**Kick-off memo: servo motor for rented machine axes**

A rental firm hires out handling and packaging axes and needs a brushless servo motor with a holding brake and a resolver. Each unit moves to a new machine every few weeks. It gets knocked, hosed down, re-cabled and run hard by people who don't own it. The firm's own workshop must be able to change a brake or resolver without drawing the rotor. Volume is 400 a year.

**What it must fit**
- Machine: IEC 60072 flange FF100, with an 80 j6 pilot and four 7 mm holes on a 100 mm circle, on a metal frame. Shaft end 14 k6 x 30 with a 5 mm key.
- The firm's drives: 230 V three-phase, 24 V DC for the brake, a two-pole resolver at 7 V and 10 kHz, and a thermistor input.
- The firm's cables: M23, six pins for power and twelve for signals. They must be able to leave to the rear or to either side.

**What it must do**
- 2 N m at 3,400 rpm continuously, 6.5 N m peak.
- Carry 490 N across the middle of the shaft end and 100 N along it, for 15,000 hours at full speed.
- Hold 4 N m with the power off.
- IP65, in air up to 40 °C.

**Limits**
- 220 mm behind the flange face, 100 mm square without connectors, nothing higher than 100 mm above the shaft axis.
- 5.5 kg.
- Works cost €650, tooling €45,000 in all.

**Who makes it**
We saw, turn, mill, grind, cut and bend sheet, weld, paint, wind and assemble. Our suppliers cast, forge, extrude, stamp, mould plastics and rubber, print, harden, plate and make circuit boards.

**Design reasoning**

## What a hire asks of the motor

At 3,400 rpm, 2 N m is 2 x 356 rad/s = 710 W. The hardest mechanical case is a tight belt: 490 N at 15 mm in front of the flange face. Hosing asks for a seal at every joint. Overhaul asks for brake and resolver to sit behind the rotor's bearings, in a section of their own.

## Four choices that set the layout

| Choice | Taken | Alternative, and why it loses |
|---|---|---|
| Winding | 12 teeth, one coil on each, 10 poles | 4 poles with distributed coils: each end turn spans about 44 mm (a quarter of a 56 mm circle), against one 5.6 mm tooth here |
| Housing | five short sections from bar and extrusion | die castings: five different dies would swallow the tooling budget at 400 a year |
| Front bearing | 6203 | 6003: about 4,700 hours under the belt load |
| Bearing that fixes the shaft | rear | front: heat would close the brake gap by about 0.1 mm |

## Torque from a 40 mm stack

The rotor is 41 mm over its bandage and runs with 0.5 mm clearance a side. Over 40 mm of length, 2 N m is a shear of 2 / (2 x 52.8 cm³) = 19 kPa, near the top of the usual 7 to 21 kPa for closed motors with rare-earth magnets.

With about 0.32 mWb a pole, a 5.6 mm tooth carries 0.32 / (5.6 x 40) = 1.43 T. Each coil has 66 turns of 0.56 mm wire, and four in series make a phase. That gives about 50 V between lines per 1,000 rpm, so 170 V at full speed. Under load, hot copper adds 2.6 x 3.0 x 1.73 = 14 V; the inductance's share of the 230 V has still to be worked out. The constant is 0.83 N m/A: 2.4 A rated and, with some saturation, about 8.5 A peak.

Hot magnets are weaker and raise the rated current to about 2.6 A, so the hot copper loses 3 x 2.6² x 3.0 ohm = 61 W. The brake's coil adds 11 W. From these 72 W, before iron loss and friction, the body's four sides (0.07 m²) alone would run some 103 K above the air at 10 W/m²K, or 143 °C in air of 40 °C. The stack is therefore bonded into its housing, and the front shield stays thick to lead heat into the machine frame. Because the housing may still pass 100 °C, all seals are FKM. Metal that hot burns a hand at a touch, so a hot-surface warning, a yellow triangle of 30 mm, sticks to the motor's top just in front of the receptacles, and the instructions must ask for a wait to cool before anyone handles or re-cables the motor. Three thermistor beads, one in each phase, trip the drive at 130 °C.

## Bearings 107.5 mm apart

The belt puts 490 x 141.5 / 107.5 = 645 N on the front bearing. With a rating of 9.95 kN, it lasts (9,950 / 645)³ million turns, or 18,000 hours at 3,400 rpm. It slides in its seat under a 70 N wave washer.

The rear 6002 takes the thrust. A cap clamps its outer ring; a shoulder and a circlip hold its inner ring. With 155 N across and 170 N along (load plus spring), it lasts about 20,000 hours.

Bending in the shaft at the front bearing is 490 x 34 / 482 mm³ = 35 MPa. Tripled for the sharp shoulder behind the bearing it is 105 MPa, under C45's fatigue limit of about 250 MPa.

## A brake gap of 0.3 mm and a resolver that must run true

The bought brake holds 4.5 N m without current. Aluminium outgrows steel, but only 3 mm of it lies between the rear bearing's shoulder and the steel brake, so heat hardly moves the gap. Shims in steps of 0.1 set the gap.

The resolver's stator sits in the brake housing, one joint away from the rear bearing. That joint and both seats get close fits (H7 and h6). The other joints are H8 and f7, which is cheaper. Three cleats let the stator turn to its zero before they clamp it.

## Two plugs on one flat

Both receptacles stand on the top. One behind the other on the middle line, the front one's cable would run into the rear one, so one is 13.5 mm to one side and the other 19 mm to the other. With both pointing back, a power plug up to 27 mm thick passes the signal elbow with 5 mm between them. Each stands on a plate that shuts a 52 mm slot, long enough to work on the leads.

Inside, a ring-shaped board joins the coils and forms the star point. Three phase leads, the earth lead and two brake leads go to the power side. Their slack lies outside a guard tube on the bearing cap, away from the shaft. Resolver and thermistor leads go to a blind pocket whose floor keeps them off the brake. Under each receptacle the bundle rises on the swivel's axis, so turning the plug only twists it.

## Pieces, materials and processes

| Piece | Material | Process, and what it asks |
|---|---|---|
| Front shield | aluminium 6061-T6 | square bar, turned from both ends, milled; its 90 mm flange is wider than the 88 mm extrusion |
| Stator housing | aluminium 6063-T6 | hollow extrusion, ends and bore turned |
| Rear shield, brake housing | aluminium 6063-T6 | solid extrusion of the same outline; round rooms turned, slots milled |
| End cover | aluminium 6061-T6 | square bar, milled, hollowed on the lathe |
| Power and signal plates | aluminium 5052-H32 | laser cut, countersunk |
| Shaft | steel C45 | turned, keyways milled, seal track hardened, seats ground |
| Rotor core | steel C45 | turned, ten magnet grooves milled, bore ground |
| Balance rings (2) | brass C360 | turned; drilled to balance |
| Bearing cap | aluminium 6061-T6 | turned, drilled, tapped |
| Laminations (80) | M400-50A | progressive die; with a laser, the outer edges alone are 19 m of cut a motor |
| Tooth insulators (24) | PBT-GF30 V0 | moulded with 1° draft; one shape for both ends |
| Star board | FR4 | etched, two layers |
| Resolver cleats (3) | 11SMnPb30 | turned from bar |

Brake, resolver, receptacles, bearings, seals, magnets, wire, insulating paper, warning label and screws are bought.

## Building it, and opening it again

1. Stack the sheets, line and wind them, fit the board, impregnate, test, and bond the stack into its housing.
2. Shrink core and rings on the shaft, bond and bandage the magnets, balance, then press on the front bearing and the rear shield with its clamped bearing.
3. Slide the rotor in on guide rods, against the magnets' pull, and feed the stator's leads into window and duct before the joint closes. Four M5 x 90 screws tie the front three sections.
4. Fit brake, brake housing and resolver, then sleeve the leads, add plates and receptacles, then the cover, the shaft seal and the warning label.

The tie screws' heads lie under the brake housing, whose own four screws go into the rear shield. To change a brake, the workshop opens cover and receptacles, takes off resolver and brake housing, and leaves the rotor in its bearings.

## Check against the brief

Two changes that the motor needs before release aren't in the model yet: it still has the present 4.5 N m brake with the housing laid out for it, and the resolver's present fits.

| Target | Verdict |
|---|---|
| 2 N m at 3,400 rpm, 230 V | not shown: 184 V before the inductance's share, and the sides alone would run past the 130 °C trip. The heat that the flange leads into the frame must be worked out before release, then tested in 40 °C air; if it falls short, the stack must grow |
| 6.5 N m peak | about 8.5 A; to be tested |
| 490 N and 100 N, 15,000 h | rolling life met: 18,000 h front, about 20,000 h rear; life of grease and shaft seal in a hot motor to be tested |
| Hold 4 N m | missed: 4.5 N m cold, but the brake's magnets are weaker when hot. Neodymium loses about 0.11% a kelvin, which leaves 4.5 x 0.91² = 3.7 N m at 100 °C and could drop a raised load; the hot torque is still to be tested. Before release this brake must give way to one rated for 4 N m at its highest working temperature, which may be larger and heavier. Only 1 mm is free round the present one, with the signal pocket just above, so the brake housing must be laid out anew for a larger one |
| Flange, shaft end, drive, cables | met but for the voltage above: pilot 80 j6, four 7 mm holes on 100 mm; shaft 14 k6 x 30, 5 mm key; 24 V brake, two-pole resolver for 7 V and 10 kHz, thermistors; M23 with 6 and 12 pins. Only 21.5 mm is free behind the flange, so the mounting screws are hexagon M6 x 16 at the longest, turned with a spanner |
| Cables to the rear or either side | met for each cable, but not for every pair: while the power plug points to the rear, the signal plug can't cross the body. Can the firm turn both to that side instead? |
| Brake and resolver changed with the rotor in place | met; a new brake's leads have to be drawn forward through the rear shield's wall to the power window |
| 220 mm behind the flange | met with the present brake: 199 mm; its successor and any growth of the stack may add 21 mm at most between them |
| 100 mm square | met: 90 mm wide, 91.3 mm high over the plates |
| 100 mm above the axis | met: 87.2 mm |
| 5.5 kg | estimate 4.6 to 4.9 kg, before the change of brake and any growth of the stack; to be weighed after them |
| IP65 | O-rings at the body's joints, 20% squeeze under plates and on spigots, and a lip seal on the shaft; to be tested with plugs fitted, the receptacles' swivels above all |
| Hard handling | screw heads of the body are sunk, but the receptacles stand 43 mm proud; to be tested |
| €650, tooling €45,000 | not costed, to be worked out before release; served by sections from bar and extrusion, with two extrusion dies, one lamination die and one insulator mould |

Weak spots that stay open:
- **Resolver centring.** The likely error is about 0.065 mm against 0.076 allowed. With every size at its worst limit it would be 0.10, so the fits must be tightened before release, and until then each motor's signal needs checking.
- **Brake gap.** Under a forward pull about 0.1 mm is left; the new brake's gap must be worked out for the same pull.
- **Brake torque.** The motor's peak exceeds it, so the drive must never push against a closed brake. Can the firm's drives rule that out?
- **Winding.** The stack is bonded in, so a burnt winding means a new stator with its housing. The firm has yet to be asked about that.

design.py (build123d, millimetres) builds the pieces and their assembly, and ends with product, the parts list, where each made piece names the folder of its shop programs. Its other words: bodies: what moves as one, the first standing still; joins: how the copies of a body hold; joints: a tree, each at 0 in the pose drawn; after: joints that move first; holds_by: the pair that keeps a setting, or hand, or load; flexible: thin and springy; stops: copies that meet at the end of a range; cables: drawn only; order: each copy with the way it comes from, and how far; show: about six seconds of the product at work; stands: false if it is held, hung or bolted down; mounted: what a wall, door or bench holds; in_place: wound, tied or threaded where it sits; carries: the load of its use; yearly: how many are made in a year; spec: the ratings, loads, sizes and flows of such a product; drives: what moves each axis; tools: tool points with their payload; tolerances: datums, sizes and fits that matter, by piece. Part 1 of 3:

FILE: design.py
"""Brushless servo motor, 88 mm frame: 2 N m at 3,400 rpm on 230 V, with holding brake and resolver."""

import math

from build123d import *


# Round pieces are built about z, which points to the motor's rear, with y up.
# A station (..._AT) is a distance behind the flange face. A profile is a list of (radius, z).

# ---- Body
BODY = 88
CORNER_D = 113
FRONT_L, STATOR_L, REAR_L, BRAKE_HOUSING_L, COVER_L = 40, 41, 48, 44, 26
STATOR_AT = FRONT_L
REAR_AT = STATOR_AT + STATOR_L
BRAKE_HOUSING_AT = REAR_AT + REAR_L
COVER_AT = BRAKE_HOUSING_AT + BRAKE_HOUSING_L
SEAM = 0.3  # chamfer round each section's rear edge
CORNER_BREAK = 0.6  # turned chamfer on the front of its corners
LEAD_IN = 0.5

# ---- Flange: IEC 60072 FF100, pilot 80 j6
FLANGE, FLANGE_T, FLANGE_CORNER_D = 90, 8.5, 115
AXIS_H = FLANGE / 2
PILOT_D, PILOT_L = 80, 3
PILOT_RECESS_D, PILOT_RECESS_AT = 70, 1.5  # its floor stays clear of a hub on the shaft's shoulder
BOLT_CIRCLE, BOLT_HOLE = 100, 7
NECK_D, NECK_END, NECK_R, FLANGE_ROOT_R = 86, 19, 2.5, 0.5
STEP_D, STEP_END = 99, 30
CONE_D, CONE_END = 106, 38
SCOOP_D, SCOOP_FLOOR_D, SCOOP_W = 45, 87, 13  # room for the mounting screws

# ---- Joints between the sections
SPIGOT_D, SPIGOT_L, SPIGOT_PLAY = 82, 5, 0.08  # H8 and f7
CLOSE_PLAY = 0.01  # what centres the resolver on the rear bearing: both seats are H7, and the rear shield's spigot is h6 in H7
RECESS_L = SPIGOT_L + 0.3
RING_D, RING_CORD = 79.5, 1.5
RING_GROOVE_D, RING_GROOVE_W, RING_GROOVE_FROM = 79.6, 2, 1.2
TIE_GRID = (69, 69)  # tie screws and cover screws
HOUSING_GRID = (75, 53)  # screws of the brake housing
DOWEL_PLACE, DOWEL_D, DOWEL_L, DOWEL_IN = (26.5, -37.5), 3, 10, 6  # a pin in each joint lines up the flats
DOWEL_SEAT, DOWEL_SEAT_L, DOWEL_HOLE, DOWEL_HOLE_L = 2.98, 7, 3.3, 5
COUNTERBORE_DEPTH = 8
COVER_COUNTERBORE_DEPTH = 9
PITCH = {2.5: 0.45, 3: 0.5, 4: 0.7, 5: 0.8}
TAP_DRILL = {2.5: 2.05, 3: 2.5, 4: 3.3, 5: 4.2}
CLEARANCE = {2.5: 2.9, 3: 3.4, 4: 4.5, 5: 5.5}
COUNTERBORE = {3: 6.5, 4: 8, 5: 9}
BLIND = {2.5: (6, 7.5), 3: (7.5, 9), 4: (9.5, 12), 5: (11, 13.5)}  # depth of thread, depth of drilled hole

# ---- Bearings and shaft seal
FRONT_BEARING = (17, 40, 12)  # 6203, slides in its seat; 18,000 hours under 490 N at 3,400 rpm
REAR_BEARING = (15, 32, 9)  # 6002, clamped by the bearing cap
FRONT_BEARING_AT, REAR_BEARING_AT = 13, 122
SEAT_PLAY = 0.02  # a bore that a bought part slides into is this much over its size
JOURNAL_FIT = 0.01  # m5
SEAL_D, SEAL_W, SEAL_AT = 30, 7, PILOT_RECESS_AT + 0.3  # DIN 3760
SEAL_TRACK_D = FRONT_BEARING[0] - 0.08  # within the h11 of DIN 3760; the bearing passes over it without touching
WAVE_OD, WAVE_ID, WAVE_T, WAVE_HIGH = 39.6, 33.2, 0.5, 1.9  # 3.55 free, 70 N as fitted
SHIM_T = 0.5  # DIN 988; at the brake it is picked in steps of 0.1
SPRING_SHIM, BRAKE_SHIM, RESOLVER_SHIM = (28, 40), (12, 18), (8, 14)
FRONT_LIP_D, BRAKE_PILOT_D = 26, 27
REAR_LIP_D = BRAKE_PILOT_D + SEAT_PLAY
BEARING_CLIP_GROOVE, BRAKE_CLIP_GROOVE, SHAFT_CLIP_SLOT, SHAFT_CLIP_T = 14.3, 11.5, 1.1, 1  # DIN 471 15 x 1 and 12 x 1

# ---- Rooms inside
COIL_ROOM_D = 76
FRONT_ROOM_D, FRONT_ROOM_AT = 74, 26
LEAD_ROOM_D = 70
BOARD_ROOM_END, REAR_WALL_AT = 93.5, 118
BRAKE_ROOM_D, BRAKE_ROOM_AT, RESOLVER_WALL_AT = 58, 143.5, 165
COVER_WALL = 3

# ---- Bearing cap: it clamps the rear bearing, and its tube walls the shaft off from the leads
CAP_D, CAP_T, CAP_GAP, CAP_PLAY = 51, 6, 0.2, 0.1  # the gap under its flange puts the screws' force on the outer ring
CAP_FLANGE_AT = REAR_WALL_AT - CAP_GAP - CAP_T
CAP_SCREW_R, CAP_SCREW_L, CAP_COUNTERBORE_DEPTH = 22, 16, 6
GUARD_D, GUARD_WALL, GUARD_AT = 39.5, 1.5, 88  # it passes through the star board, with a gap narrower than any lead there

# ---- Stator: 12 slots, one coil on each tooth
SLOTS, FIRST_TOOTH = 12, -15
STACK_D, STACK_BORE, STACK_PLAY = 76, 42, 0.04
SHEET, SHEETS = 0.5, 80
STACK_L = SHEET * SHEETS  # the stack is built to this length within one sheet
STACK_AT = STATOR_AT + (STATOR_L - STACK_L) / 2
STACK_END = STACK_AT + STACK_L
TOOTH_W, SHOE_R, YOKE_R, SLOT_MOUTH, SLOT_CORNER = 5.6, 22.5, 34, 2.5, 0.4
NOTCH_D, NOTCHES = 2, 4  # the fixture's pins lie in these, to stack the sheets and to line the stack up with the housing's dowel
PAPER, CUFF, PHASE_CUFF = 0.25, 3, 6  # aramid paper; slot papers and phase papers stand this far out of each end of the stack
WEDGE_W, WEDGE_T, PHASE_PAPER_R = 6, 0.5, 34.5
CUFF_PLAY, DRAFT = 0.05, 1
INNER_CHEEK_T, INNER_CHEEK_H, OUTER_CHEEK_T, OUTER_CHEEK_W, OUTER_CHEEK_H = 1.6, 7, 1.4, 17.2, 9.2
BRIDGE_R, BRIDGE_WALL = 1, 1.4
BRIDGE_H = CUFF + BRIDGE_R  # the wire runs straight to the paper's edge
POST_R, POST_D, POST_H, PEG_D = 35.3, 2.6, 10.5, 1.3
FOOT_D, FOOT_L, FOOT_HOLE = 1.5, 3, 1.6  # an insulator's pin in the yoke
COIL_FROM, COIL_CLEAR, WIRE_D = 23.8, 0.3, 0.63  # behind the wedge; from the iron, on the paper; 0.56 copper with its enamel
COIL_GAP = 2.4  # the lane of the winding needle, which is 1.8 thick; the 66 turns take 62% of the room beside it
TAIL_R, TAIL_ANGLE = 27, 7.8
THERMISTOR, THERMISTOR_R = (4, COIL_GAP - 2 * PAPER, 14), 27
SENSOR_ANGLES = (30, 90, 150)  # the slots between two coils of V, of W and of U
SENSOR_LINK_AT = STACK_AT - 10  # their leads lie on the front coil ends

# ---- Star board
BOARD_D, BOARD_BORE, BOARD_T = 75, 42, 1.6
BOARD_AT = STACK_END + POST_H
PEG_H = BOARD_T  # the insulators' pegs end flush with the board, clear of the rear shield's step on the longest stack
PEG_HOLE, TAIL_HOLE, LEAD_HOLE, SENSOR_HOLE = 1.8, 0.9, 1.4, 3.6
LEAD_R, LEAD_ANGLES = 31, {"U": 15, "V": 45, "W": 67}

# ---- Rotor: 10 poles
POLES, MAGNET_ROWS = 10, 2
AIR_GAP, BANDAGE_T, MAGNET_T, MAGNET_W = 0.5, 0.25, 3, 10
MAGNET_R = STACK_BORE / 2 - AIR_GAP - BANDAGE_T
MAGNET_L = STACK_L / MAGNET_ROWS
CORE_D, CORE_L, CORE_FLAT_R = 37.5, STACK_L + 0.2, MAGNET_R - MAGNET_T
MAGNET_GROOVE_W = MAGNET_W + 0.1  # the ribs between the grooves place the magnets
CORE_BORE, CORE_FIT = 20, 0.03  # both ground; at its loosest the fit holds 130 N m
BALANCE_D, BALANCE_T, BALANCE_BORE = 40, 5, 19.98  # a ring at each end stops the magnets and is drilled for balance
BALANCE_AT = (STACK_AT - BALANCE_T, STACK_AT + CORE_L)

# ---- Brake
BRAKE_AT = BRAKE_HOUSING_AT + SPIGOT_L
BRAKE_D, BRAKE_L, BRAKE_BORE = 56, 22, 24
BRAKE_GAP = 0.3  # less half a shim's step and the rear bearing's own end play, 0.1 is left under a pull on the shaft
BRAKE_FLANGE_D, BRAKE_FLANGE_T, BRAKE_PILOT_L, BRAKE_SCREW_R = 69, 4, 1.5, 31.5
ARMATURE_T, HUB_D, HUB_FLANGE_D, HUB_FLANGE_T, HUB_BORE, HUB_L, HUB_AT = 3.5, 22, 50, 3, 12, 12, 151
BRAKE_KEY = (4, 4, 10, 2.5)  # DIN 6885 A: width, height, length, depth in the shaft
BRAKE_DUCT, SIGNAL_DUCT = (8, 31.5), (0, 32.5)  # x and y of the ways for the leads, both above the brake's flange
DUCT_D = 4.5

# ---- Resolver, size 15
RESOLVER_AT, RESOLVER_D, RESOLVER_L = 168, 36.8, 16
RESOLVER_ROTOR_D, RESOLVER_GAP, RESOLVER_BORE = 20, 0.3, 9.52
RESOLVER_KEY, RESOLVER_KEYWAY = (2, 2, 8, 1.2), 1  # DIN 6885 A, as the brake's; the depth in the rotor's hub
RESOLVER_RIM, RESOLVER_GROOVE_D, RESOLVER_GROOVE_W = 7.5, 33.5, 2
RESOLVER_HOLE = 24
SLIP = 0.02  # play of what slides on by hand
CLEATS, CLEAT_R, CLEAT_D, CLEAT_T, CLEAT_FOOT_D = 3, 21.6, 9, 1.5, 5.6
CLEAT_AT, CLEAT_ROOM_D = RESOLVER_AT + 6, 58
CLEAT_BITE = 0.15  # the foot is this much short, so the screw cocks the cleat by a degree between its heel and the resolver's rim
CLEAT_FOOT_H = RESOLVER_AT + RESOLVER_RIM - CLEAT_AT - CLEAT_BITE

# ---- Shaft: end 14 k6 x 30 to IEC 60072
SHAFT_D, SHAFT_L = 14, 30
KEY = (5, 5, 20, 3)  # DIN 6885 A: width, height, length, depth in the shaft
KEY_ANGLE, KEYWAY_FIT = 30, 0.03  # P9
SHAFT_COLLAR_D, SHAFT_WAIST_D, SHAFT_FREE_D = 22, 19, 14.8
SHOULDER_D, SEAL_LEAD_L = 16.4, 0.7  # the shoulder stops a hub with a bore chamfer of 1
TAIL_THREAD, TAIL_PITCH, TAIL_RELIEF_D, TAIL_RELIEF_W, SHAFT_END = 8, 1, 6.6, 2, 195
RESOLVER_END = RESOLVER_AT + RESOLVER_L
END_THREAD, END_THREAD_L, END_DRILL_L = 5, 12.5, 17  # DIN 332 centre hole

# ---- Plates under the receptacles
PLATE_W, PLATE_L, PLATE_T, PLATE_R = 31, 64, 2.28, 3
PLATE_GRID = (25, 58)  # along the body, across it
COUNTERSINK_D, PLATE_SCREW_L = 5.5, 6
PLATE_H = AXIS_H + BODY / 2
POWER_AT, POWER_SIDE = 105.5, 13.5  # side: toward -y of the product
SIGNAL_AT, SIGNAL_SIDE = 150, -19
WINDOW_W, WINDOW_L, WINDOW_DEPTH = 10, 52, 22
POCKET_DEPTH = 14  # the signal leads' window is blind: its floor shuts them off from the brake
WINDOW_RING_D, WINDOW_RING_W, WINDOW_GROOVE_DEPTH = 38, 13.6, 1.2  # an O-ring laid round the window, and the width of its oval
EARTH_SIDE, EARTH_DEPTH, EARTH_LEDGE = -19, 6, 13.5
TERMINAL_T, TERMINAL_L, TERMINAL_BARREL, LOCK_WASHER_T = 0.75, 11, 3.3, 0.9

# ---- Hot-surface warning, on the body's top in front of the receptacles
LABEL_SIDE, LABEL_T, LABEL_AT = 30, 0.2, 68

# ---- Leads: they rise on each swivel's axis as one bundle, in a sleeve with a tie
PHASE_LEAD, BRAKE_LEAD, SIGNAL_LEAD = 1.8, 1.4, 0.9  # 0.75, 0.5 and 0.14 mm2 in PTFE; the first two for 600 V
SENSOR_LEAD = 1.2  # 0.14 mm2 in two skins of PTFE, for 600 V
POWER_SLEEVE, SIGNAL_SLEEVE, SLEEVE_WALL, SLEEVE_L, SLEEVE_DEPTH = 6, 5, 0.5, 22, 8
SENSOR_SLEEVE, SENSOR_SLEEVE_AT, SENSOR_SLEEVE_END = 2.5, STACK_END + PHASE_CUFF, SIGNAL_AT - WINDOW_W / 2
BUNDLE_DEPTH = 15  # below the receptacle's foot
BEND = 3.3  # a lead's radius of bend, in diameters
LOOP_FRONT, LOOP_REAR = 98.7, 110.7  # the two legs of a loop of slack beside the guard tube
POCKET_LOOP = (22.5, 41.8)  # x and y of the far corner of a loop of slack in the pocket

# ---- Angled receptacles, M23 x 1
SOCKET_BASE, SOCKET_GRID, SOCKET_FLANGE_T, SOCKET_BLOCK_H, SOCKET_COLLAR_H = 25.5, 19.8, 2.6, 10.3, 13
SOCKET_H = PLATE_H + PLATE_T
SOCKET_RING_D, SOCKET_RING_GROOVE = 17, 1.2
SWIVEL_D, SWIVEL_BEAD_D, SWIVEL_BORE, SWIVEL_FOOT = 18, 20, 15, 4
POWER_SWING, SIGNAL_SWING, STOP_TAB = (-10, 290), (-190, 110), 20
ELBOW_H, BARREL_D, BARREL_END, COLUMN_D = 27, 27, 21.6, 26
CROWN_W, CROWN_H, CROWN_RISE, BACK_AT, BACK_D = 9.4, 13.9, 1, 11.4, 7
FLUTES = [(24, 1.6), (40, 5.2), (52, 5.2), (60, 3), (66, 0)]  # degrees above the axis, and where each ends
PAD_AT, PAD_W, PAD_H, BLEND_AT = -10.1, 7, 9, 5.5
SKIRT_H, SKIRT_R, SKIRT_T, CAP_SEAM = 8, 13, 0.3, 0.4
NOSE_THREAD, NOSE_END, NOSE_PLAIN_D, NOSE_BORE, NOSE_SEAT_D, NOSE_SEAT_END = 23, 40.5, 21.5, 19, 21, 14
POWER_NOSE, SIGNAL_NOSE = (35, 27), (39, 28)  # where the thread begins and ends
NOSE_RING_D, NOSE_GROOVE = 21, 0.08
INSERT_L, PIN_L, PIN_END = 14, 25, 13
POWER_PIN_D, SIGNAL_PIN_D = 2, 1


def polar(radius, degrees):
    return radius * math.cos(math.radians(degrees)), radius * math.sin(math.radians(degrees))


def grid(across, along):
    return [(i * across / 2, j * along / 2) for i, j in ((1, 1), (-1, 1), (-1, -1), (1, -1))]


TOOTH_ANGLES = [FIRST_TOOTH + k * 360 / SLOTS for k in range(SLOTS)]
SLOT_ANGLES = [a + 180 / SLOTS for a in TOOTH_ANGLES]
CAP_SCREWS = [polar(CAP_SCREW_R, 90 * k) for k in range(4)]
BOLT_HOLES = [polar(BOLT_CIRCLE / 2, 45 + 90 * k) for k in range(4)]
SCOOPS = [polar((SCOOP_FLOOR_D + SCOOP_D) / 2, 45 + 90 * k) for k in range(4)]
BRAKE_SCREWS = [polar(BRAKE_SCREW_R, 45 + 90 * k) for k in range(4)]
CLEAT_ANGLES = [-90 + k * 360 / CLEATS for k in range(CLEATS)]
POWER_PINS = [polar(5.5, 180 + 60 * k) for k in range(6)]  # in the order of their numbers, the third being earth
SIGNAL_PINS = [polar(6, 190 + 40 * k) for k in range(9)] + [polar(2.4, 270 + 120 * k) for k in range(3)]


# ---------------------------------------------------------------- shared features


def half_section(points):
    """A closed profile, ready to be revolved about z."""
    with BuildSketch(Plane.XZ) as section:
        with BuildLine():
            Polyline(*points, close=True)
        make_face()
    return section.sketch


def to_axis(points):
    return half_section([(0, points[0][1]), *points, (0, points[-1][1])])


def outline(width=BODY, corner_d=CORNER_D):
    """The square with turned corners."""
    with BuildSketch() as section:
        Rectangle(width, width)
        Circle(corner_d / 2, mode=Mode.INTERSECT)
    return section.sketch


def spigot(face, way=1, play=SPIGOT_PLAY):
    """Profile of a spigot with its O-ring groove, from the face that it stands on to its tip."""
    r, groove = (SPIGOT_D - play) / 2, RING_GROOVE_D / 2
    near, far = RING_GROOVE_FROM, RING_GROOVE_FROM + RING_GROOVE_W
    steps = [(r, 0), (r, near), (groove, near), (groove, far), (r, far), (r, SPIGOT_L - LEAD_IN), (r - LEAD_IN, SPIGOT_L)]
    return [(radius, face + way * z) for radius, z in steps]


def recess(face=0, way=1):
    """Profile of the bore that takes a spigot, with a lead-in for the O-ring."""
    r = SPIGOT_D / 2
    return [(r + 0.4, face), (r, face + way), (r, face + way * RECESS_L)]


def section_body(length):
    """A length of the body's profile with its seam chamfers, and the hole for the dowel of the section in front."""
    with BuildPart() as body:
        extrude(outline(), amount=length)
        chamfer(body.edges().group_by(Axis.Z)[-1], SEAM)
        r = CORNER_D / 2
        revolve(half_section([(r - CORNER_BREAK, 0), (r + 1, 0), (r + 1, CORNER_BREAK + 1)]), Axis.Z, mode=Mode.SUBTRACT)
        with Locations((*DOWEL_PLACE, DOWEL_HOLE_L)):
            bore(DOWEL_HOLE, DOWEL_HOLE_L)
    return body.part


def bore(d, depth):
    """A hole from each current location downward."""
    Cylinder(d / 2, depth, align=(Align.CENTER, Align.CENTER, Align.MAX), mode=Mode.SUBTRACT)


def blind_thread(size):
    bore(size, BLIND[size][0])
    bore(TAP_DRILL[size], BLIND[size][1])


def dowel_seat(length):
    """Reamed into a section's rear face."""
    with Locations((*DOWEL_PLACE, length)):
        bore(DOWEL_SEAT, DOWEL_SEAT_L)


def top_face(station):
    """The body's top at a receptacle: x points to the front, y away from the near side."""
    return Plane(origin=(0, BODY / 2, station), x_dir=(0, 0, -1), z_dir=(0, 1, 0))


def round_window(width):
    """An oval band round the window, on the middle line of its O-ring."""
    with BuildSketch() as band:
        SlotCenterToCenter(WINDOW_L - WINDOW_W, WINDOW_RING_W + width, rotation=90)
        SlotCenterToCenter(WINDOW_L - WINDOW_W, WINDOW_RING_W - width, rotation=90, mode=Mode.SUBTRACT)
    return band.sketch


def socket_screws(side):
    return [(x, y - side) for x, y in grid(SOCKET_GRID, SOCKET_GRID)]


def plate_screws(side):
    """Where a receptacle stands on the plate's end, its own screws hold that end."""
    return [p for p in grid(*PLATE_GRID) if all(math.dist(p, q) > COUNTERSINK_D for q in socket_screws(side))]


# ---------------------------------------------------------------- housing

FRONT_SEAT_R = (FRONT_BEARING[1] + SEAT_PLAY) / 2
WAVE_AT = FRONT_BEARING_AT - WAVE_HIGH
FRONT_SEAT_AT = WAVE_AT - SHIM_T
FRONT_SHIELD_PILOT = [(PILOT_D / 2 - LEAD_IN, -PILOT_L), (PILOT_D / 2, LEAD_IN - PILOT_L), (PILOT_D / 2, 0)]
FRONT_SHIELD_MOUTH = [
    (PILOT_RECESS_D / 2 + LEAD_IN, -PILOT_L), (PILOT_RECESS_D / 2, LEAD_IN - PILOT_L), (PILOT_RECESS_D / 2, PILOT_RECESS_AT),
    (SEAL_D / 2 + 0.3, PILOT_RECESS_AT), (SEAL_D / 2, PILOT_RECESS_AT + 0.9), (SEAL_D / 2, SEAL_AT + SEAL_W), (FRONT_LIP_D / 2, SEAL_AT + SEAL_W),
]
FRONT_SHIELD_BORE = [
    *recess(FRONT_L, -1), (FRONT_ROOM_D / 2, FRONT_L - RECESS_L), (FRONT_ROOM_D / 2, FRONT_ROOM_AT),
    (FRONT_SEAT_R + LEAD_IN, FRONT_ROOM_AT), (FRONT_SEAT_R, FRONT_ROOM_AT - LEAD_IN), (FRONT_SEAT_R, FRONT_SEAT_AT), (FRONT_LIP_D / 2, FRONT_SEAT_AT),
]


def make_front_shield():
    with BuildPart() as shield:
        extrude(outline(FLANGE, FLANGE_CORNER_D), amount=FLANGE_T)
        chamfer(shield.edges().group_by(Axis.Z)[0], SEAM)
        extrude(Pos(0, 0, FLANGE_T) * outline(), amount=FRONT_L - FLANGE_T)
        chamfer(shield.edges().group_by(Axis.Z)[-1], SEAM)
        revolve(to_axis(FRONT_SHIELD_PILOT), Axis.Z)
        with BuildSketch(Plane.XZ) as waist:  # neck, step and cone
            with BuildLine():
                Polyline(
                    (NECK_D / 2, FLANGE_T), (NECK_D / 2, NECK_END), (STEP_D / 2, NECK_END), (STEP_D / 2, STEP_END), (CONE_D / 2, STEP_END),
                    (CORNER_D / 2, CONE_END), (FLANGE_CORNER_D, CONE_END), (FLANGE_CORNER_D, FLANGE_T), close=True,
                )
            make_face()
            fillet(waist.vertices().group_by(Axis.X)[0].sort_by(Axis.Y)[-1], NECK_R)
            fillet(waist.vertices().group_by(Axis.X)[0].sort_by(Axis.Y)[0], FLANGE_ROOT_R)
        revolve(axis=Axis.Z, mode=Mode.SUBTRACT)
        revolve(to_axis(FRONT_SHIELD_MOUTH + FRONT_SHIELD_BORE[::-1]), Axis.Z, mode=Mode.SUBTRACT)
        with Locations(Plane.XY.offset(STEP_END)), Locations(*SCOOPS):
            bore(SCOOP_D, SCOOP_W)
        with Locations(Plane.XY.offset(FLANGE_T)), Locations(*BOLT_HOLES):
            bore(BOLT_HOLE, FLANGE_T)
        with Locations(Plane.XY.offset(FRONT_L)), Locations(*grid(*TIE_GRID)):
            bore(5, FRONT_L - STEP_END)  # M5 through
        dowel_seat(FRONT_L)
    return shield.part


STATOR_SEAT_R = STACK_D / 2
STATOR_HOUSING_BORE = [
    (STATOR_SEAT_R + LEAD_IN, STATOR_L + SPIGOT_L), (STATOR_SEAT_R, STATOR_L + SPIGOT_L - LEAD_IN), (STATOR_SEAT_R, STACK_AT - STATOR_AT),
    (FRONT_ROOM_D / 2, STACK_AT - STATOR_AT), (FRONT_ROOM_D / 2, -SPIGOT_L),
]


def make_stator_housing():
    with BuildPart() as housing:
        add(section_body(STATOR_L))
        revolve(to_axis(spigot(0, -1)), Axis.Z)
        revolve(to_axis(spigot(STATOR_L)), Axis.Z)
        revolve(to_axis(STATOR_HOUSING_BORE), Axis.Z, mode=Mode.SUBTRACT)
        with Locations(Plane.XY.offset(STATOR_L)), Locations(*grid(*TIE_GRID)):
            bore(CLEARANCE[5], STATOR_L)
        dowel_seat(STATOR_L)
    return housing.part


REAR_SEAT_R = (REAR_BEARING[1] + CLOSE_PLAY) / 2
REAR_SHIELD_BORE = [
    *recess(), (COIL_ROOM_D / 2, RECESS_L), (COIL_ROOM_D / 2, BOARD_ROOM_END - REAR_AT), (LEAD_ROOM_D / 2, BOARD_ROOM_END - REAR_AT),
    (LEAD_ROOM_D / 2, REAR_WALL_AT - REAR_AT), (REAR_SEAT_R + LEAD_IN, REAR_WALL_AT - REAR_AT), (REAR_SEAT_R, REAR_WALL_AT + LEAD_IN - REAR_AT),
    (REAR_SEAT_R, REAR_BEARING_AT + REAR_BEARING[2] - REAR_AT), (REAR_LIP_D / 2, REAR_BEARING_AT + REAR_BEARING[2] - REAR_AT), (REAR_LIP_D / 2, REAR_L + SPIGOT_L),
]


def make_rear_shield():
    with BuildPart() as shield:
        add(section_body(REAR_L))
        revolve(to_axis(spigot(REAR_L, play=CLOSE_PLAY)), Axis.Z)
        revolve(to_axis(REAR_SHIELD_BORE), Axis.Z, mode=Mode.SUBTRACT)
        with Locations(Plane.XY.offset(REAR_L)):
            with Locations(*grid(*TIE_GRID)):
                bore(CLEARANCE[5], REAR_L)
                bore(COUNTERBORE[5], COUNTERBORE_DEPTH)
            with Locations(*grid(*HOUSING_GRID)):
                blind_thread(5)
        dowel_seat(REAR_L)
        with Locations(Plane.XY.offset(REAR_L + SPIGOT_L)):
            with Locations(*BRAKE_SCREWS):
                blind_thread(3)
            with Locations(*CAP_SCREWS):
                bore(CLEARANCE[3], BRAKE_AT - REAR_WALL_AT)
                bore(COUNTERBORE[3], CAP_COUNTERBORE_DEPTH)
            with Locations(BRAKE_DUCT, SIGNAL_DUCT):
                bore(DUCT_D, BRAKE_AT - REAR_WALL_AT)
        top = top_face(POWER_AT - REAR_AT)
        with BuildSketch(top):  # pocket for the earth terminal
            SlotOverall(WINDOW_L, WINDOW_W, rotation=90)
        extrude(amount=-EARTH_DEPTH, mode=Mode.SUBTRACT)
        with BuildSketch(top), Locations((0, -EARTH_LEDGE / 2)):  # window for the leads
            SlotOverall(WINDOW_L - EARTH_LEDGE, WINDOW_W, rotation=90)
        extrude(amount=-WINDOW_DEPTH, mode=Mode.SUBTRACT)
        extrude(top * round_window(RING_GROOVE_W), amount=-WINDOW_GROOVE_DEPTH, mode=Mode.SUBTRACT)
        with Locations(top):
            with Locations(*plate_screws(POWER_SIDE), *socket_screws(POWER_SIDE)):
                blind_thread(2.5)
            with Locations((0, -EARTH_SIDE)):
                bore(4, WINDOW_DEPTH)  # M4 through, for the earth screw
    return shield.part


CAP_L, CAP_SPIGOT_R = REAR_BEARING_AT - GUARD_AT, (REAR_BEARING[1] - CAP_PLAY) / 2
GUARD_L, GUARD_BORE_R = CAP_FLANGE_AT - GUARD_AT, GUARD_D / 2 - GUARD_WALL
CAP_FRONT = [(GUARD_D / 2 - LEAD_IN, 0), (GUARD_D / 2, LEAD_IN), (GUARD_D / 2, GUARD_L), (CAP_D / 2 - LEAD_IN, GUARD_L), (CAP_D / 2, GUARD_L + LEAD_IN)]
CAP_REAR = [(CAP_SPIGOT_R - 0.3, CAP_L), (CAP_SPIGOT_R, CAP_L - 0.3), (CAP_SPIGOT_R, GUARD_L + CAP_T), (CAP_D / 2, GUARD_L + CAP_T)]
CAP_BORE = [(GUARD_BORE_R, 0), (GUARD_BORE_R, GUARD_L), (BRAKE_PILOT_D / 2, GUARD_L), (BRAKE_PILOT_D / 2, CAP_L)]


def make_bearing_cap():
    """Guard tube, flange and spigot; z = 0 is the tube's mouth."""
    with BuildPart() as cap:
        revolve(half_section(CAP_FRONT + CAP_REAR[::-1] + CAP_BORE[::-1]), Axis.Z)
        with Locations(Plane.XY.offset(GUARD_L + CAP_T)), Locations(*CAP_SCREWS):
            bore(3, CAP_T)  # M3 through
    return cap.part


RESOLVER_SEAT_R = (RESOLVER_D + CLOSE_PLAY) / 2
BRAKE_HOUSING_BORE = [
    *recess(), (LEAD_ROOM_D / 2, RECESS_L), (LEAD_ROOM_D / 2, BRAKE_ROOM_AT - BRAKE_HOUSING_AT), (BRAKE_ROOM_D / 2, BRAKE_ROOM_AT - BRAKE_HOUSING_AT),
    (BRAKE_ROOM_D / 2, RESOLVER_WALL_AT - BRAKE_HOUSING_AT), (RESOLVER_HOLE / 2, RESOLVER_WALL_AT - BRAKE_HOUSING_AT),
]
RESOLVER_SEAT = [
    (CLEAT_ROOM_D / 2, BRAKE_HOUSING_L + SPIGOT_L), (CLEAT_ROOM_D / 2, CLEAT_AT - BRAKE_HOUSING_AT),
    (RESOLVER_SEAT_R + LEAD_IN, CLEAT_AT - BRAKE_HOUSING_AT), (RESOLVER_SEAT_R, CLEAT_AT - LEAD_IN - BRAKE_HOUSING_AT),
    (RESOLVER_SEAT_R, RESOLVER_AT - BRAKE_HOUSING_AT), (RESOLVER_HOLE / 2, RESOLVER_AT - BRAKE_HOUSING_AT),
]


def make_brake_housing():
    with BuildPart() as housing:
        add(section_body(BRAKE_HOUSING_L))
        revolve(to_axis(spigot(BRAKE_HOUSING_L)), Axis.Z)
        revolve(to_axis(BRAKE_HOUSING_BORE + RESOLVER_SEAT[::-1]), Axis.Z, mode=Mode.SUBTRACT)
        with Locations(Plane.XY.offset(BRAKE_HOUSING_L)):
            with Locations(*grid(*HOUSING_GRID)):
                bore(CLEARANCE[5], BRAKE_HOUSING_L)
                bore(COUNTERBORE[5], COUNTERBORE_DEPTH)
            with Locations(*grid(*TIE_GRID)):
                blind_thread(4)
        dowel_seat(BRAKE_HOUSING_L)
        with Locations(Plane.XY.offset(CLEAT_AT - BRAKE_HOUSING_AT)), Locations(*[polar(CLEAT_R, a) for a in CLEAT_ANGLES]):
            bore(3, CLEAT_AT - RESOLVER_WALL_AT)  # M3 through
        with Locations((*SIGNAL_DUCT, BRAKE_HOUSING_L + SPIGOT_L)):  # it meets the pocket from both sides
            bore(DUCT_D, COVER_AT + SPIGOT_L - BRAKE_ROOM_AT)
        top = top_face(SIGNAL_AT - BRAKE_HOUSING_AT)
        with BuildSketch(top):  # pocket for the leads
            SlotOverall(WINDOW_L, WINDOW_W, rotation=90)
        extrude(amount=-POCKET_DEPTH, mode=Mode.SUBTRACT)
        extrude(top * round_window(RING_GROOVE_W), amount=-WINDOW_GROOVE_DEPTH, mode=Mode.SUBTRACT)
        with Locations(top), Locations(*plate_screws(SIGNAL_SIDE), *socket_screws(SIGNAL_SIDE)):
            blind_thread(2.5)
    return housing.part


COVER_BORE = [*recess(), (COIL_ROOM_D / 2, RECESS_L), (COIL_ROOM_D / 2, COVER_L - COVER_WALL)]


def make_end_cover():
    with BuildPart() as cover:
        add(section_body(COVER_L))
        revolve(to_axis(COVER_BORE), Axis.Z, mode=Mode.SUBTRACT)
        with Locations(Plane.XY.offset(COVER_L)), Locations(*grid(*TIE_GRID)):
            bore(CLEARANCE[4], COVER_L)
            bore(COUNTERBORE[4], COVER_COUNTERBORE_DEPTH)
    return cover.part


def socket_plate(side):
    with BuildPart() as plate:
        with BuildSketch():
            RectangleRounded(PLATE_W, PLATE_L, PLATE_R)
            with Locations((0, -side)):
                Circle(WINDOW_W / 2, mode=Mode.SUBTRACT)
            with Locations(*socket_screws(side)):
                Circle(CLEARANCE[2.5] / 2, mode=Mode.SUBTRACT)
        extrude(amount=PLATE_T)
        with Locations(Plane.XY.offset(PLATE_T)), Locations(*plate_screws(side)):
            CounterSinkHole(CLEARANCE[2.5] / 2, COUNTERSINK_D / 2, counter_sink_angle=90)
    return plate.part


def make_power_plate():
    return socket_plate(POWER_SIDE)


def make_signal_plate():
    return socket_plate(SIGNAL_SIDE)


# ---------------------------------------------------------------- shaft

FRONT_JOURNAL_D, REAR_JOURNAL_D = FRONT_BEARING[0] + JOURNAL_FIT, REAR_BEARING[0] + JOURNAL_FIT
CORE_SEAT_D, HUB_SEAT_D, RESOLVER_SEAT_D = CORE_BORE + CORE_FIT, HUB_BORE - SLIP, RESOLVER_BORE - SLIP
COLLAR_AT = FRONT_BEARING_AT + FRONT_BEARING[2]
BEARING_CLIP_AT, HUB_SEAT_AT, BRAKE_CLIP_AT = REAR_BEARING_AT + REAR_BEARING[2], HUB_AT - SHIM_T, HUB_AT + HUB_L + SHIM_T
KEY_AT, BRAKE_KEY_AT, RESOLVER_KEY_AT = -SHAFT_L / 2, HUB_AT + HUB_L / 2, RESOLVER_AT + RESOLVER_L / 2
KEYWAYS = [(SHAFT_D, KEY, KEY_AT), (HUB_SEAT_D, BRAKE_KEY, BRAKE_KEY_AT), (RESOLVER_SEAT_D, RESOLVER_KEY, RESOLVER_KEY_AT)]
CORE_SEAT_AT, CORE_SEAT_END = BALANCE_AT[0], BALANCE_AT[1] + BALANCE_T


def shaft_step(d, start, end, lead=0.3):
    """One diameter of the shaft, from its shoulder to its chamfered end."""
    return [(d / 2, start), (d / 2, end - math.copysign(lead, end - start)), (d / 2 - lead, end)]


SEAL_TRACK = [
    (FRONT_JOURNAL_D / 2, FRONT_BEARING_AT - 1), (SEAL_TRACK_D / 2, FRONT_BEARING_AT - 2), (SEAL_TRACK_D / 2, SEAL_LEAD_L), (SHOULDER_D / 2, 0),
]  # from the bearing's seat to the shoulder
SHAFT_FRONT = [(SHAFT_COLLAR_D / 2, COLLAR_AT), (FRONT_JOURNAL_D / 2, COLLAR_AT), *SEAL_TRACK, *shaft_step(SHAFT_D, 0, -SHAFT_L, LEAD_IN)]
SHAFT_MIDDLE = [
    (SHAFT_COLLAR_D / 2, CORE_SEAT_AT), (CORE_SEAT_D / 2, CORE_SEAT_AT), (CORE_SEAT_D / 2, CORE_SEAT_END), (SHAFT_WAIST_D / 2, CORE_SEAT_END + 2),
    (SHAFT_WAIST_D / 2, REAR_BEARING_AT),
]
SHAFT_REAR = [
    (REAR_JOURNAL_D / 2, REAR_BEARING_AT), (REAR_JOURNAL_D / 2, BRAKE_AT), *shaft_step(SHAFT_FREE_D, BRAKE_AT + 0.5, HUB_SEAT_AT),
    *shaft_step(HUB_SEAT_D, HUB_SEAT_AT, RESOLVER_AT), *shaft_step(RESOLVER_SEAT_D, RESOLVER_AT, RESOLVER_END - TAIL_RELIEF_W),
    *shaft_step(TAIL_THREAD, RESOLVER_END - TAIL_RELIEF_W, SHAFT_END, 0.7),
]
SHAFT_GROOVES = [
    (BEARING_CLIP_GROOVE, BEARING_CLIP_AT, SHAFT_CLIP_SLOT), (BRAKE_CLIP_GROOVE, BRAKE_CLIP_AT, SHAFT_CLIP_SLOT), (TAIL_RELIEF_D, RESOLVER_END - TAIL_RELIEF_W, TAIL_RELIEF_W),
]  # diameter, station, width


def keyway(d, key, station):
    """The floor of a keyway on the shaft's +x side, its length along its own x."""
    return Plane(origin=(d / 2 - key[3], 0, station), x_dir=(0, 0, 1), z_dir=(1, 0, 0))


def make_shaft():
    with BuildPart() as shaft:
        revolve(to_axis(SHAFT_FRONT[::-1] + SHAFT_MIDDLE + SHAFT_REAR), Axis.Z)
        for d, at, width in SHAFT_GROOVES:
            with BuildSketch(Plane.XY.offset(at)):
                Circle(SHAFT_COLLAR_D / 2)
                Circle(d / 2, mode=Mode.SUBTRACT)
            extrude(amount=width, mode=Mode.SUBTRACT)
        for d, key, station in KEYWAYS:
            with BuildSketch(keyway(d, key, station)):
                SlotOverall(key[2], key[0] - KEYWAY_FIT)
            extrude(amount=key[1], mode=Mode.SUBTRACT)
        with Locations(Plane(origin=(0, 0, -SHAFT_L), z_dir=(0, 0, -1))):
            bore(END_THREAD, END_THREAD_L)
            bore(TAP_DRILL[END_THREAD], END_DRILL_L)
    return shaft.part


# ---------------------------------------------------------------- receptacles (bought): z up from the plate, the nose toward -x

BARREL_AXIS = Axis((0, 0, ELBOW_H), (1, 0, 0))


def along_barrel(points):
    """A closed profile of (distance toward the nose, radius), ready to be revolved about the barrel's axis."""
    return half_section([(-ahead, ELBOW_H + r) for ahead, r in points])


def stop_sector(start, sweep):
    """A stretch of the swivel's stop track."""
    with BuildPart() as sector:
        track = half_section([(SWIVEL_D / 2, SWIVEL_FOOT + 3), (SWIVEL_BEAD_D / 2, SWIVEL_FOOT + 3), (SWIVEL_BEAD_D / 2, SWIVEL_FOOT + 5), (SWIVEL_D / 2, SWIVEL_FOOT + 5)])
        revolve(track.rotate(Axis.Z, start), Axis.Z, sweep)
    return sector.part


def socket_base(swing):
    with BuildPart() as base:
        with BuildSketch():
            RectangleRounded(SOCKET_BASE, SOCKET_BASE, PLATE_R)
        extrude(amount=SOCKET_BLOCK_H)
        with BuildSketch(Plane.XY.offset(SOCKET_BLOCK_H)):
            Circle(SOCKET_BASE / 2 - 0.4)
            with Locations((-6.2, -10.75)):
                Rectangle(2.6, 4)  # index lug
        extrude(amount=SOCKET_COLLAR_H - SOCKET_BLOCK_H)
        with BuildSketch(Plane.XY.offset(SOCKET_FLANGE_T)), Locations(*grid(SOCKET_BASE, SOCKET_BASE)):
            RectangleRounded(10.6, 10.6, 2.4)  # room for the screw heads
        extrude(amount=SOCKET_COLLAR_H, mode=Mode.SUBTRACT)
        with Locations(Plane.XY.offset(SOCKET_FLANGE_T)), Locations(*grid(SOCKET_GRID, SOCKET_GRID)):
            bore(CLEARANCE[2.5], SOCKET_FLANGE_T)
        r, bead, ring = SWIVEL_D / 2, SWIVEL_BEAD_D / 2, SOCKET_RING_D / 2
        seat = [(SWIVEL_BORE / 2, 0), (SWIVEL_BORE / 2, SWIVEL_FOOT), (bead, SWIVEL_FOOT), (bead, SWIVEL_FOOT + 1.5), (r, SWIVEL_FOOT + 1.5), (r, SOCKET_COLLAR_H)]
        revolve(to_axis(seat), Axis.Z, mode=Mode.SUBTRACT)
        revolve(half_section([(ring - 0.2, 0), (ring + 1.8, 0), (ring + 1.8, SOCKET_RING_GROOVE), (ring - 0.2, SOCKET_RING_GROOVE)]), Axis.Z, mode=Mode.SUBTRACT)
        add(stop_sector(swing[0] - STOP_TAB / 2, swing[1] - swing[0] + STOP_TAB), mode=Mode.SUBTRACT)
    return base.part


def hexalobular(size):
    """The recess of a hexalobular screw, size across its points."""
    with BuildSketch() as star:
        Circle(size / 2)
        with PolarLocations(size * 0.55, 6, 30):
            Circle(size * 0.19, mode=Mode.SUBTRACT)
    return star.sketch


def make_socket_elbow():
    r, top = BARREL_D / 2, ELBOW_H + CROWN_H
    with BuildPart() as barrel:
        revolve(along_barrel([(BARREL_END, 0), (BARREL_END, r - 0.6), (BARREL_END - 0.6, r), (-r, r), (-r, 0)]), BARREL_AXIS)
        with BuildSketch(Plane.XZ), Locations((PAD_AT, ELBOW_H)):  # a pad on each side
            RectangleRounded(PAD_W, PAD_H, 1.2)
        extrude(amount=r + 0.2, both=True)
        with BuildSketch(Plane.YZ.offset(BLEND_AT)):  # behind the flutes the crown blends into the barrel
            with BuildLine():
                foot, edge = Vector(*polar(r - 0.1, 42)) + Vector(0, ELBOW_H), Vector(CROWN_W / 2, top - 0.3)
                SagittaArc(foot, edge, 0.15)
                Polyline(edge, (0, edge.Y), (0, foot.Y), foot)
            make_face()
            mirror(about=Plane.YZ)
        extrude(amount=r - BLEND_AT)
        with BuildSketch(Plane.XZ):  # mitre against the column
            Polygon((-BARREL_END, ELBOW_H - BARREL_END), (5, ELBOW_H + 5), (r, ELBOW_H + 5), (r, top), (-BARREL_END, top), align=None)
        extrude(amount=BARREL_D, both=True, mode=Mode.INTERSECT)
        with BuildSketch():  # it narrows toward the back
            Polygon((-BARREL_END, -r - 1), (6, -r - 1), (r, -CROWN_W / 2), (r, CROWN_W / 2), (6, r + 1), (-BARREL_END, r + 1), align=None)
        extrude(amount=top, mode=Mode.INTERSECT)
    with BuildPart() as skirt:  # an arched face on each side of the column's foot
        with BuildSketch(Plane.XY.offset(SOCKET_COLLAR_H)):
            Circle(COLUMN_D / 2 + SKIRT_T)
        extrude(amount=SKIRT_H + 1)
        with BuildSketch(Plane.XZ), Locations((0, SOCKET_COLLAR_H + SKIRT_H - SKIRT_R)):
            Circle(SKIRT_R)
        extrude(amount=BARREL_D, both=True, mode=Mode.INTERSECT)
    with BuildPart() as elbow:
        add(skirt.part)
        with BuildSketch(Plane.XY.offset(SOCKET_COLLAR_H)):
            Circle(COLUMN_D / 2)
        extrude(amount=4)
        with Locations(Plane.XY.offset(SOCKET_COLLAR_H + 4)), Locations(*grid(SOCKET_GRID, SOCKET_GRID)):
            bore(5.2, 4)
        with BuildSketch(Plane.XY.offset(SOCKET_COLLAR_H + 4)):
            Circle(COLUMN_D / 2)
            with Locations((8, 0)):
                RectangleRounded(8, 18.6, 1)  # ribs beside the back
        extrude(amount=ELBOW_H + 5 - SOCKET_COLLAR_H - 4)
        with BuildSketch(Plane.YZ), Locations((0, ELBOW_H)):  # the column stays inside the barrel's round
            Rectangle(2 * BARREL_D, r, align=(Align.CENTER, Align.MIN))
            Circle(r - 0.1, mode=Mode.SUBTRACT)
        extrude(amount=BARREL_D, both=True, mode=Mode.SUBTRACT)
        add(barrel.part)
        with BuildSketch(Plane.XY.offset(SOCKET_COLLAR_H)), Locations((BACK_AT - 1.5, 0)):  # boss of the cap screw
            SlotOverall(BACK_D + 3, BACK_D)
        extrude(amount=top - SOCKET_COLLAR_H)
        with BuildSketch(Plane.XY.offset(top)) as crown, Locations((0.6 - BARREL_END, 0)):
            Rectangle(BARREL_END - 0.6 + BACK_AT + BACK_D / 2 + 0.2, CROWN_W, align=(Align.MIN, Align.CENTER))
            fillet(crown.vertices().group_by(Axis.X)[-1], 3.5)
        extrude(amount=-3.5)
        split(bisect_by=Plane(origin=(BACK_AT, 0, top - 0.1), z_dir=(-math.tan(math.radians(CROWN_RISE)), 0, 1)), keep=Keep.BOTTOM)
        for angle, end in FLUTES:
            for side in (angle, 180 - angle):
                y, z = polar(r, side)
                with BuildSketch(Plane.YZ.offset(2 - BARREL_END)), Locations((y, ELBOW_H + z)):
                    Rectangle(0.8, 0.6, rotation=side)
                extrude(amount=end + BARREL_END - 2, mode=Mode.SUBTRACT)
        with BuildSketch(Plane(origin=(0, 0, ELBOW_H), x_dir=(1, 0, 1), z_dir=(1, 0, -1))):  # the seam along the mitre
            with Locations((-4, 0)):
                Rectangle(18, 2 * BARREL_D)
            Ellipse((COLUMN_D / 2 - CAP_SEAM) * math.sqrt(2), COLUMN_D / 2 - CAP_SEAM, mode=Mode.SUBTRACT)
        extrude(amount=CAP_SEAM / 2, both=True, mode=Mode.SUBTRACT)
        with Locations((BACK_AT, 0, top)):  # the cap's sunk screw
            bore(5.8, 0.5)
        extrude(Pos(BACK_AT, 0, top) * hexalobular(2.8), amount=-1.8, mode=Mode.SUBTRACT)
        journal, bead = (SWIVEL_D - SLIP) / 2, (SWIVEL_BEAD_D - SLIP) / 2
        revolve(to_axis([(bead, SWIVEL_FOOT), (bead, SWIVEL_FOOT + 1.5), (journal - 0.5, SWIVEL_FOOT + 1.5), (journal, SWIVEL_FOOT + 2), (journal, SOCKET_COLLAR_H)]), Axis.Z)
        add(Pos(-0.1, 0, 0) * stop_sector(-STOP_TAB / 2, STOP_TAB))
        with Locations((0, 0, ELBOW_H + 6)):  # the way of the leads
            bore(SWIVEL_BORE, ELBOW_H + 6)
        room = [(BARREL_END, 0), (BARREL_END, NOSE_SEAT_D / 2), (NOSE_SEAT_END, NOSE_SEAT_D / 2), (NOSE_SEAT_END, 8.5), (-3, 8.5), (-3, 0)]
        revolve(along_barrel(room), BARREL_AXIS, mode=Mode.SUBTRACT)
    return elbow.part


def socket_nose(begin, end):
    crest, groove, seat, inside = (ELBOW_H + d / 2 for d in (NOSE_THREAD, NOSE_RING_D, NOSE_SEAT_D, NOSE_BORE))
    plain = ELBOW_H + NOSE_PLAIN_D / 2
    with BuildPart() as nose:
        with BuildSketch(Plane.XZ):
            with BuildLine():
                Polyline(
                    (-end, crest), (0.2 - end, groove), (1.8 - end, groove), (1.8 - end, crest + 0.2), (3.2 - end, crest + 0.2), (3.2 - end, plain),
                    (-BARREL_END, plain), (-BARREL_END, seat), (-NOSE_SEAT_END, seat), (-NOSE_SEAT_END, inside), (-NOSE_END, inside),
                    (-NOSE_END, plain - 0.3), (0.3 - NOSE_END, plain), (-begin - 0.6, plain), (-begin, crest),
                )
                for k in range(end, begin):  # a shallow ring for each turn of the thread
                    Spline((-k - 1, crest), (-k - 0.5, crest - NOSE_GROOVE), (-k, crest), tangents=[(1, 0), (1, 0)])
            make_face()
        revolve(axis=BARREL_AXIS)
    return nose.part


def socket_insert(pins, d):
    with BuildPart() as insert:
        with BuildSketch(Plane.YZ.offset(-NOSE_SEAT_END)), Locations((0, ELBOW_H)):
            Circle(NOSE_BORE / 2)
            with Locations(*pins):
                Circle(d / 2, mode=Mode.SUBTRACT)
        extrude(amount=-INSERT_L)
    return insert.part


def socket_pin(d):
    """A crimp contact along z, its wire end at z = 0."""
    with BuildPart() as pin:
        Cylinder(d / 2, PIN_L, align=(Align.CENTER, Align.CENTER, Align.MIN))
        chamfer(pin.edges().group_by(Axis.Z)[-1], d / 4)
        Cylinder(d / 2 + 0.3, NOSE_SEAT_END - PIN_END, align=(Align.CENTER, Align.CENTER, Align.MIN))
    return pin.part

# ---------------------------------------------------------------- standard parts


def cap_screw(d, length):
    """ISO 4762."""
    head, key = {2.5: (4.5, 2), 3: (5.5, 2.5), 4: (7, 3), 5: (8.5, 4)}[d]
    with BuildPart() as screw:
        revolve(to_axis([(0.38 * d, -length), (d / 2, 0.12 * d - length), (d / 2, 0), (head / 2, 0), (head / 2, 0.9 * d), (head / 2 - 0.1 * d, d)]), Axis.Z)
        with BuildSketch(Plane.XY.offset(d)):
            RegularPolygon(key / 2, 6, major_radius=False)
        extrude(amount=-0.55 * d, mode=Mode.SUBTRACT)
    return screw.part


def make_plate_screw():
    """ISO 14581 M2.5 x 6, its head's top on z = 0."""
    with BuildPart() as screw:
        revolve(to_axis([(1, -PLATE_SCREW_L), (1.25, 0.25 - PLATE_SCREW_L), (1.25, -1.5), (2.35, -0.4), (2.35, 0)]), Axis.Z)
        extrude(hexalobular(2.4), amount=-1, mode=Mode.SUBTRACT)
    return screw.part


def shim(size):
    """DIN 988; its outside is sold a tenth under size."""
    with BuildPart() as ring:
        with BuildSketch():
            Circle((size[1] - 0.1) / 2)
            Circle(size[0] / 2, mode=Mode.SUBTRACT)
        extrude(amount=SHIM_T)
    return ring.part


def make_dowel():
    """ISO 2338 3 m6 x 10."""
    with BuildPart() as dowel:
        Cylinder(DOWEL_D / 2, DOWEL_L, align=(Align.CENTER, Align.CENTER, Align.MIN))
        chamfer(dowel.edges().filter_by(GeomType.CIRCLE), 0.3)
    return dowel.part


def lead_sleeve(inside, length=SLEEVE_L):
    with BuildPart() as sleeve:
        with BuildSketch():
            Circle(inside / 2 + SLEEVE_WALL)
            Circle(inside / 2, mode=Mode.SUBTRACT)
        extrude(amount=length)
    return sleeve.part


def cable_tie(inside):
    """Drawn tight round a sleeve and cut off at its head."""
    r = inside / 2 + SLEEVE_WALL
    with BuildPart() as tie:
        with BuildSketch(Plane.XY.offset(1.1)):
            Circle(r + 1)
        extrude(amount=2.5)
        with Locations((0, r + 1.8, 2.35)):
            Box(5, 3.6, 4.7)
        Hole(r, 10)
    return tie.part


def o_ring(d):
    with BuildPart() as ring:
        Torus((d + RING_CORD) / 2, RING_CORD / 2)
    return ring.part


def make_window_ring():
    """An O-ring, stretched by 2% into the oval of its groove."""
    straight, r = WINDOW_L - WINDOW_W, WINDOW_RING_W / 2
    with BuildPart() as ring:
        with BuildSketch(Plane.XZ), Locations((r, 0), (-r, 0)):
            Circle(RING_CORD / 2)
        extrude(amount=-straight / 2)
        with BuildSketch(Plane.XZ.offset(-straight / 2)), Locations((r, 0)):
            Circle(RING_CORD / 2)
        revolve(axis=Axis((0, straight / 2, 0), (0, 0, 1)), revolution_arc=180)
        mirror(about=Plane.XZ)
    return ring.part


def parallel_key(key):
    with BuildPart() as part:
        with BuildSketch():
            SlotOverall(key[2], key[0])
        extrude(amount=key[1])
        chamfer(part.edges().group_by(Axis.Z)[0] + part.edges().group_by(Axis.Z)[-1], 0.25)
    return part.part


def ball_path(size, play=0):
    """The ring that the balls sweep, in section."""
    d, outside, width = size
    with BuildSketch(Plane.XZ) as section, Locations(((d + outside) / 4, width / 2)):
        Circle(0.14 * (outside - d) + play)
    return section.sketch


def bearing_inner(size):
    d, outside, width = size
    r = d / 2 + 0.16 * (outside - d)
    with BuildPart() as ring:
        revolve(half_section([(d / 2 + 0.3, 0), (r, 0), (r, width), (d / 2 + 0.3, width), (d / 2, width - 0.3), (d / 2, 0.3)]), Axis.Z)
        revolve(ball_path(size, 0.02), Axis.Z, mode=Mode.SUBTRACT)
    return ring.part


def bearing_outer(size):
    """The outer ring with the balls and their shields."""
    d, outside, width = size
    r, land, edge = d / 2 + 0.16 * (outside - d) + 0.05, outside / 2 - 0.16 * (outside - d), outside / 2
    with BuildPart() as ring:
        revolve(half_section([
            (r, 0.3), (land, 0.3), (land, 0), (edge - 0.3, 0), (edge, 0.3), (edge, width - 0.3), (edge - 0.3, width), (land, width), (land, width - 0.3), (r, width - 0.3),
        ]), Axis.Z)
        revolve(ball_path(size), Axis.Z)
    return ring.part


def make_shaft_seal():
    """DIN 3760 AS 17 x 30 x 7, its lips as they lie on the track, its air side on z = 0."""
    r, h, w = SEAL_TRACK_D / 2, (SEAL_D - SEAL_TRACK_D) / 2, SEAL_W
    case = [(0.93, 0), (1, 0.1), (1, 0.9), (0.93, 1), (0.76, 1), (0.72, 0.95), (0.72, 0.28)]
    lip = [(0.3, 0.28), (0.25, 0.42), (0.3, 0.56), (0.3, 0.76), (0.36, 0.8), (0.36, 0.88), (0.3, 0.95), (0.23, 0.95), (0, 0.72), (0.205, 0.28)]
    dust_lip = [(0.21, 0.19), (0, 0.1), (0, 0.04), (0.22, 0)]  # grease fills the room between the two
    with BuildPart() as seal:
        with BuildSketch(Plane.XZ):
            with BuildLine():
                Polyline(*[(r + a * h, b * w) for a, b in case], *[(r + a * w, b * w) for a, b in lip + dust_lip], close=True)
            make_face()
            with Locations((r + 0.34 * w, 0.66 * w)):
                Circle(0.07 * w)  # garter spring
        revolve(axis=Axis.Z)
    return seal.part


def make_wave_washer():
    wave = (WAVE_HIGH - WAVE_T) / 2
    rims = [Edge.make_spline([(*polar(d / 2, a), wave + wave * math.cos(math.radians(3 * a))) for a in range(0, 360, 10)], periodic=True) for d in (WAVE_ID, WAVE_OD)]
    with BuildPart() as washer:
        extrude(Face.make_surface_from_curves(*rims), amount=WAVE_T, dir=(0, 0, 1))
    return washer.part


def shaft_circlip(groove, lug, back):
    """DIN 471, sprung into its groove."""
    inner, hole, wide, gap = groove / 2, 1.7, 3.4, 3.3
    across = (gap + wide) / 2
    with BuildPart() as ring:
        with BuildSketch() as flat:
            with Locations((0, 0.2 * back)):
                Circle(inner + 0.8 * back)
            with Locations((-across, -0.6 * inner), (across, -0.6 * inner)):
                Rectangle(wide, inner + lug, align=(Align.CENTER, Align.MAX))
            Circle(inner + lug, mode=Mode.INTERSECT)
            Circle(inner, mode=Mode.SUBTRACT)
            Rectangle(gap, inner + 2 * lug, align=(Align.CENTER, Align.MAX), mode=Mode.SUBTRACT)
            fillet(flat.vertices(), 0.15 * back)
            down = math.sqrt((inner + lug - hole) ** 2 - across**2)
            with Locations((-across, -down), (across, -down)):
                Circle(hole / 2, mode=Mode.SUBTRACT)
        extrude(amount=SHAFT_CLIP_T)
    return ring.part


def make_resolver_nut():
    """ISO 10511 M8 x 1, with its nylon insert."""
    with BuildPart() as nut:
        with BuildSketch():
            RegularPolygon(6.5, 6, major_radius=False)
            Circle(TAIL_THREAD / 2, mode=Mode.SUBTRACT)
        extrude(amount=9.2)
        revolve(to_axis([(6.4, 0), (7.6, 0.8), (7.6, 6), (6.4, 6.8), (6.1, 6.8), (6.1, 8.3), (5.2, 9.2)]), Axis.Z, mode=Mode.INTERSECT)
    return nut.part


def make_earth_screw():
    """ISO 7045 M4 x 8."""
    with BuildPart() as screw:
        revolve(to_axis([(1.5, -8), (2, -7.5), (2, 0), (4, 0), (4, 1.4), (3.4, 2.4), (2.4, 3.1)]), Axis.Z)
        with BuildSketch(Plane.XY.offset(3.1)):
            Rectangle(4.2, 0.9)
            Rectangle(0.9, 4.2)
        extrude(amount=-2, mode=Mode.SUBTRACT)
    return screw.part


def make_lock_washer():
    """DIN 127 B M4, pressed flat."""
    with BuildPart() as washer:
        with BuildSketch():
            Circle(3.8)
            Circle(2.1, mode=Mode.SUBTRACT)
            Rectangle(4, 0.3, align=(Align.MIN, Align.CENTER), mode=Mode.SUBTRACT)
        extrude(amount=LOCK_WASHER_T)
    return washer.part


def make_warning_label():
    """ISO 7010 W017, hot surface. Its black print is drawn as cuts, through which the body's black paint shows."""
    with BuildPart() as label:
        with BuildSketch() as sign:
            Polygon(*[polar(LABEL_SIDE / math.sqrt(3), a) for a in (90, 210, 330)], align=None)
            fillet(sign.vertices(), 2)
            with Locations((0, -5.5)):
                Rectangle(14, 1.6, mode=Mode.SUBTRACT)
            for x in (-4, 0, 4):  # heat that rises from the surface
                wave = [(x + 0.7 * math.sin(math.radians(45 * k)), k - 3.4) for k in range(9)]
                Polygon(*[(a + 0.7, b) for a, b in wave], *[(a - 0.7, b) for a, b in wave[::-1]], align=None, mode=Mode.SUBTRACT)
        extrude(amount=LABEL_T)
    return label.part


def make_earth_terminal():
    """Crimp ring terminal M4; the wire leaves along +x."""
    with BuildPart() as terminal:
        with BuildSketch():
            Circle(4)
            Rectangle(7, 2.8, align=(Align.MIN, Align.CENTER))
            Circle(2.15, mode=Mode.SUBTRACT)
        extrude(amount=TERMINAL_T)
        with BuildSketch(Plane.YZ.offset(TERMINAL_L)), Locations((0, TERMINAL_BARREL / 2)):
            Circle(TERMINAL_BARREL / 2)
            Circle(TERMINAL_BARREL / 2 - TERMINAL_T, mode=Mode.SUBTRACT)
        extrude(amount=-4.8)
    return terminal.part


# ---------------------------------------------------------------- stator: a tooth lies along +x

HALF_SLOT = 180 / SLOTS


def slot_edge(radial, gap):
    """How far a tooth's parts may reach sideways and stay gap / 2 from the middle of the slot."""
    return radial * math.tan(math.radians(HALF_SLOT)) - gap / 2 / math.cos(math.radians(HALF_SLOT))
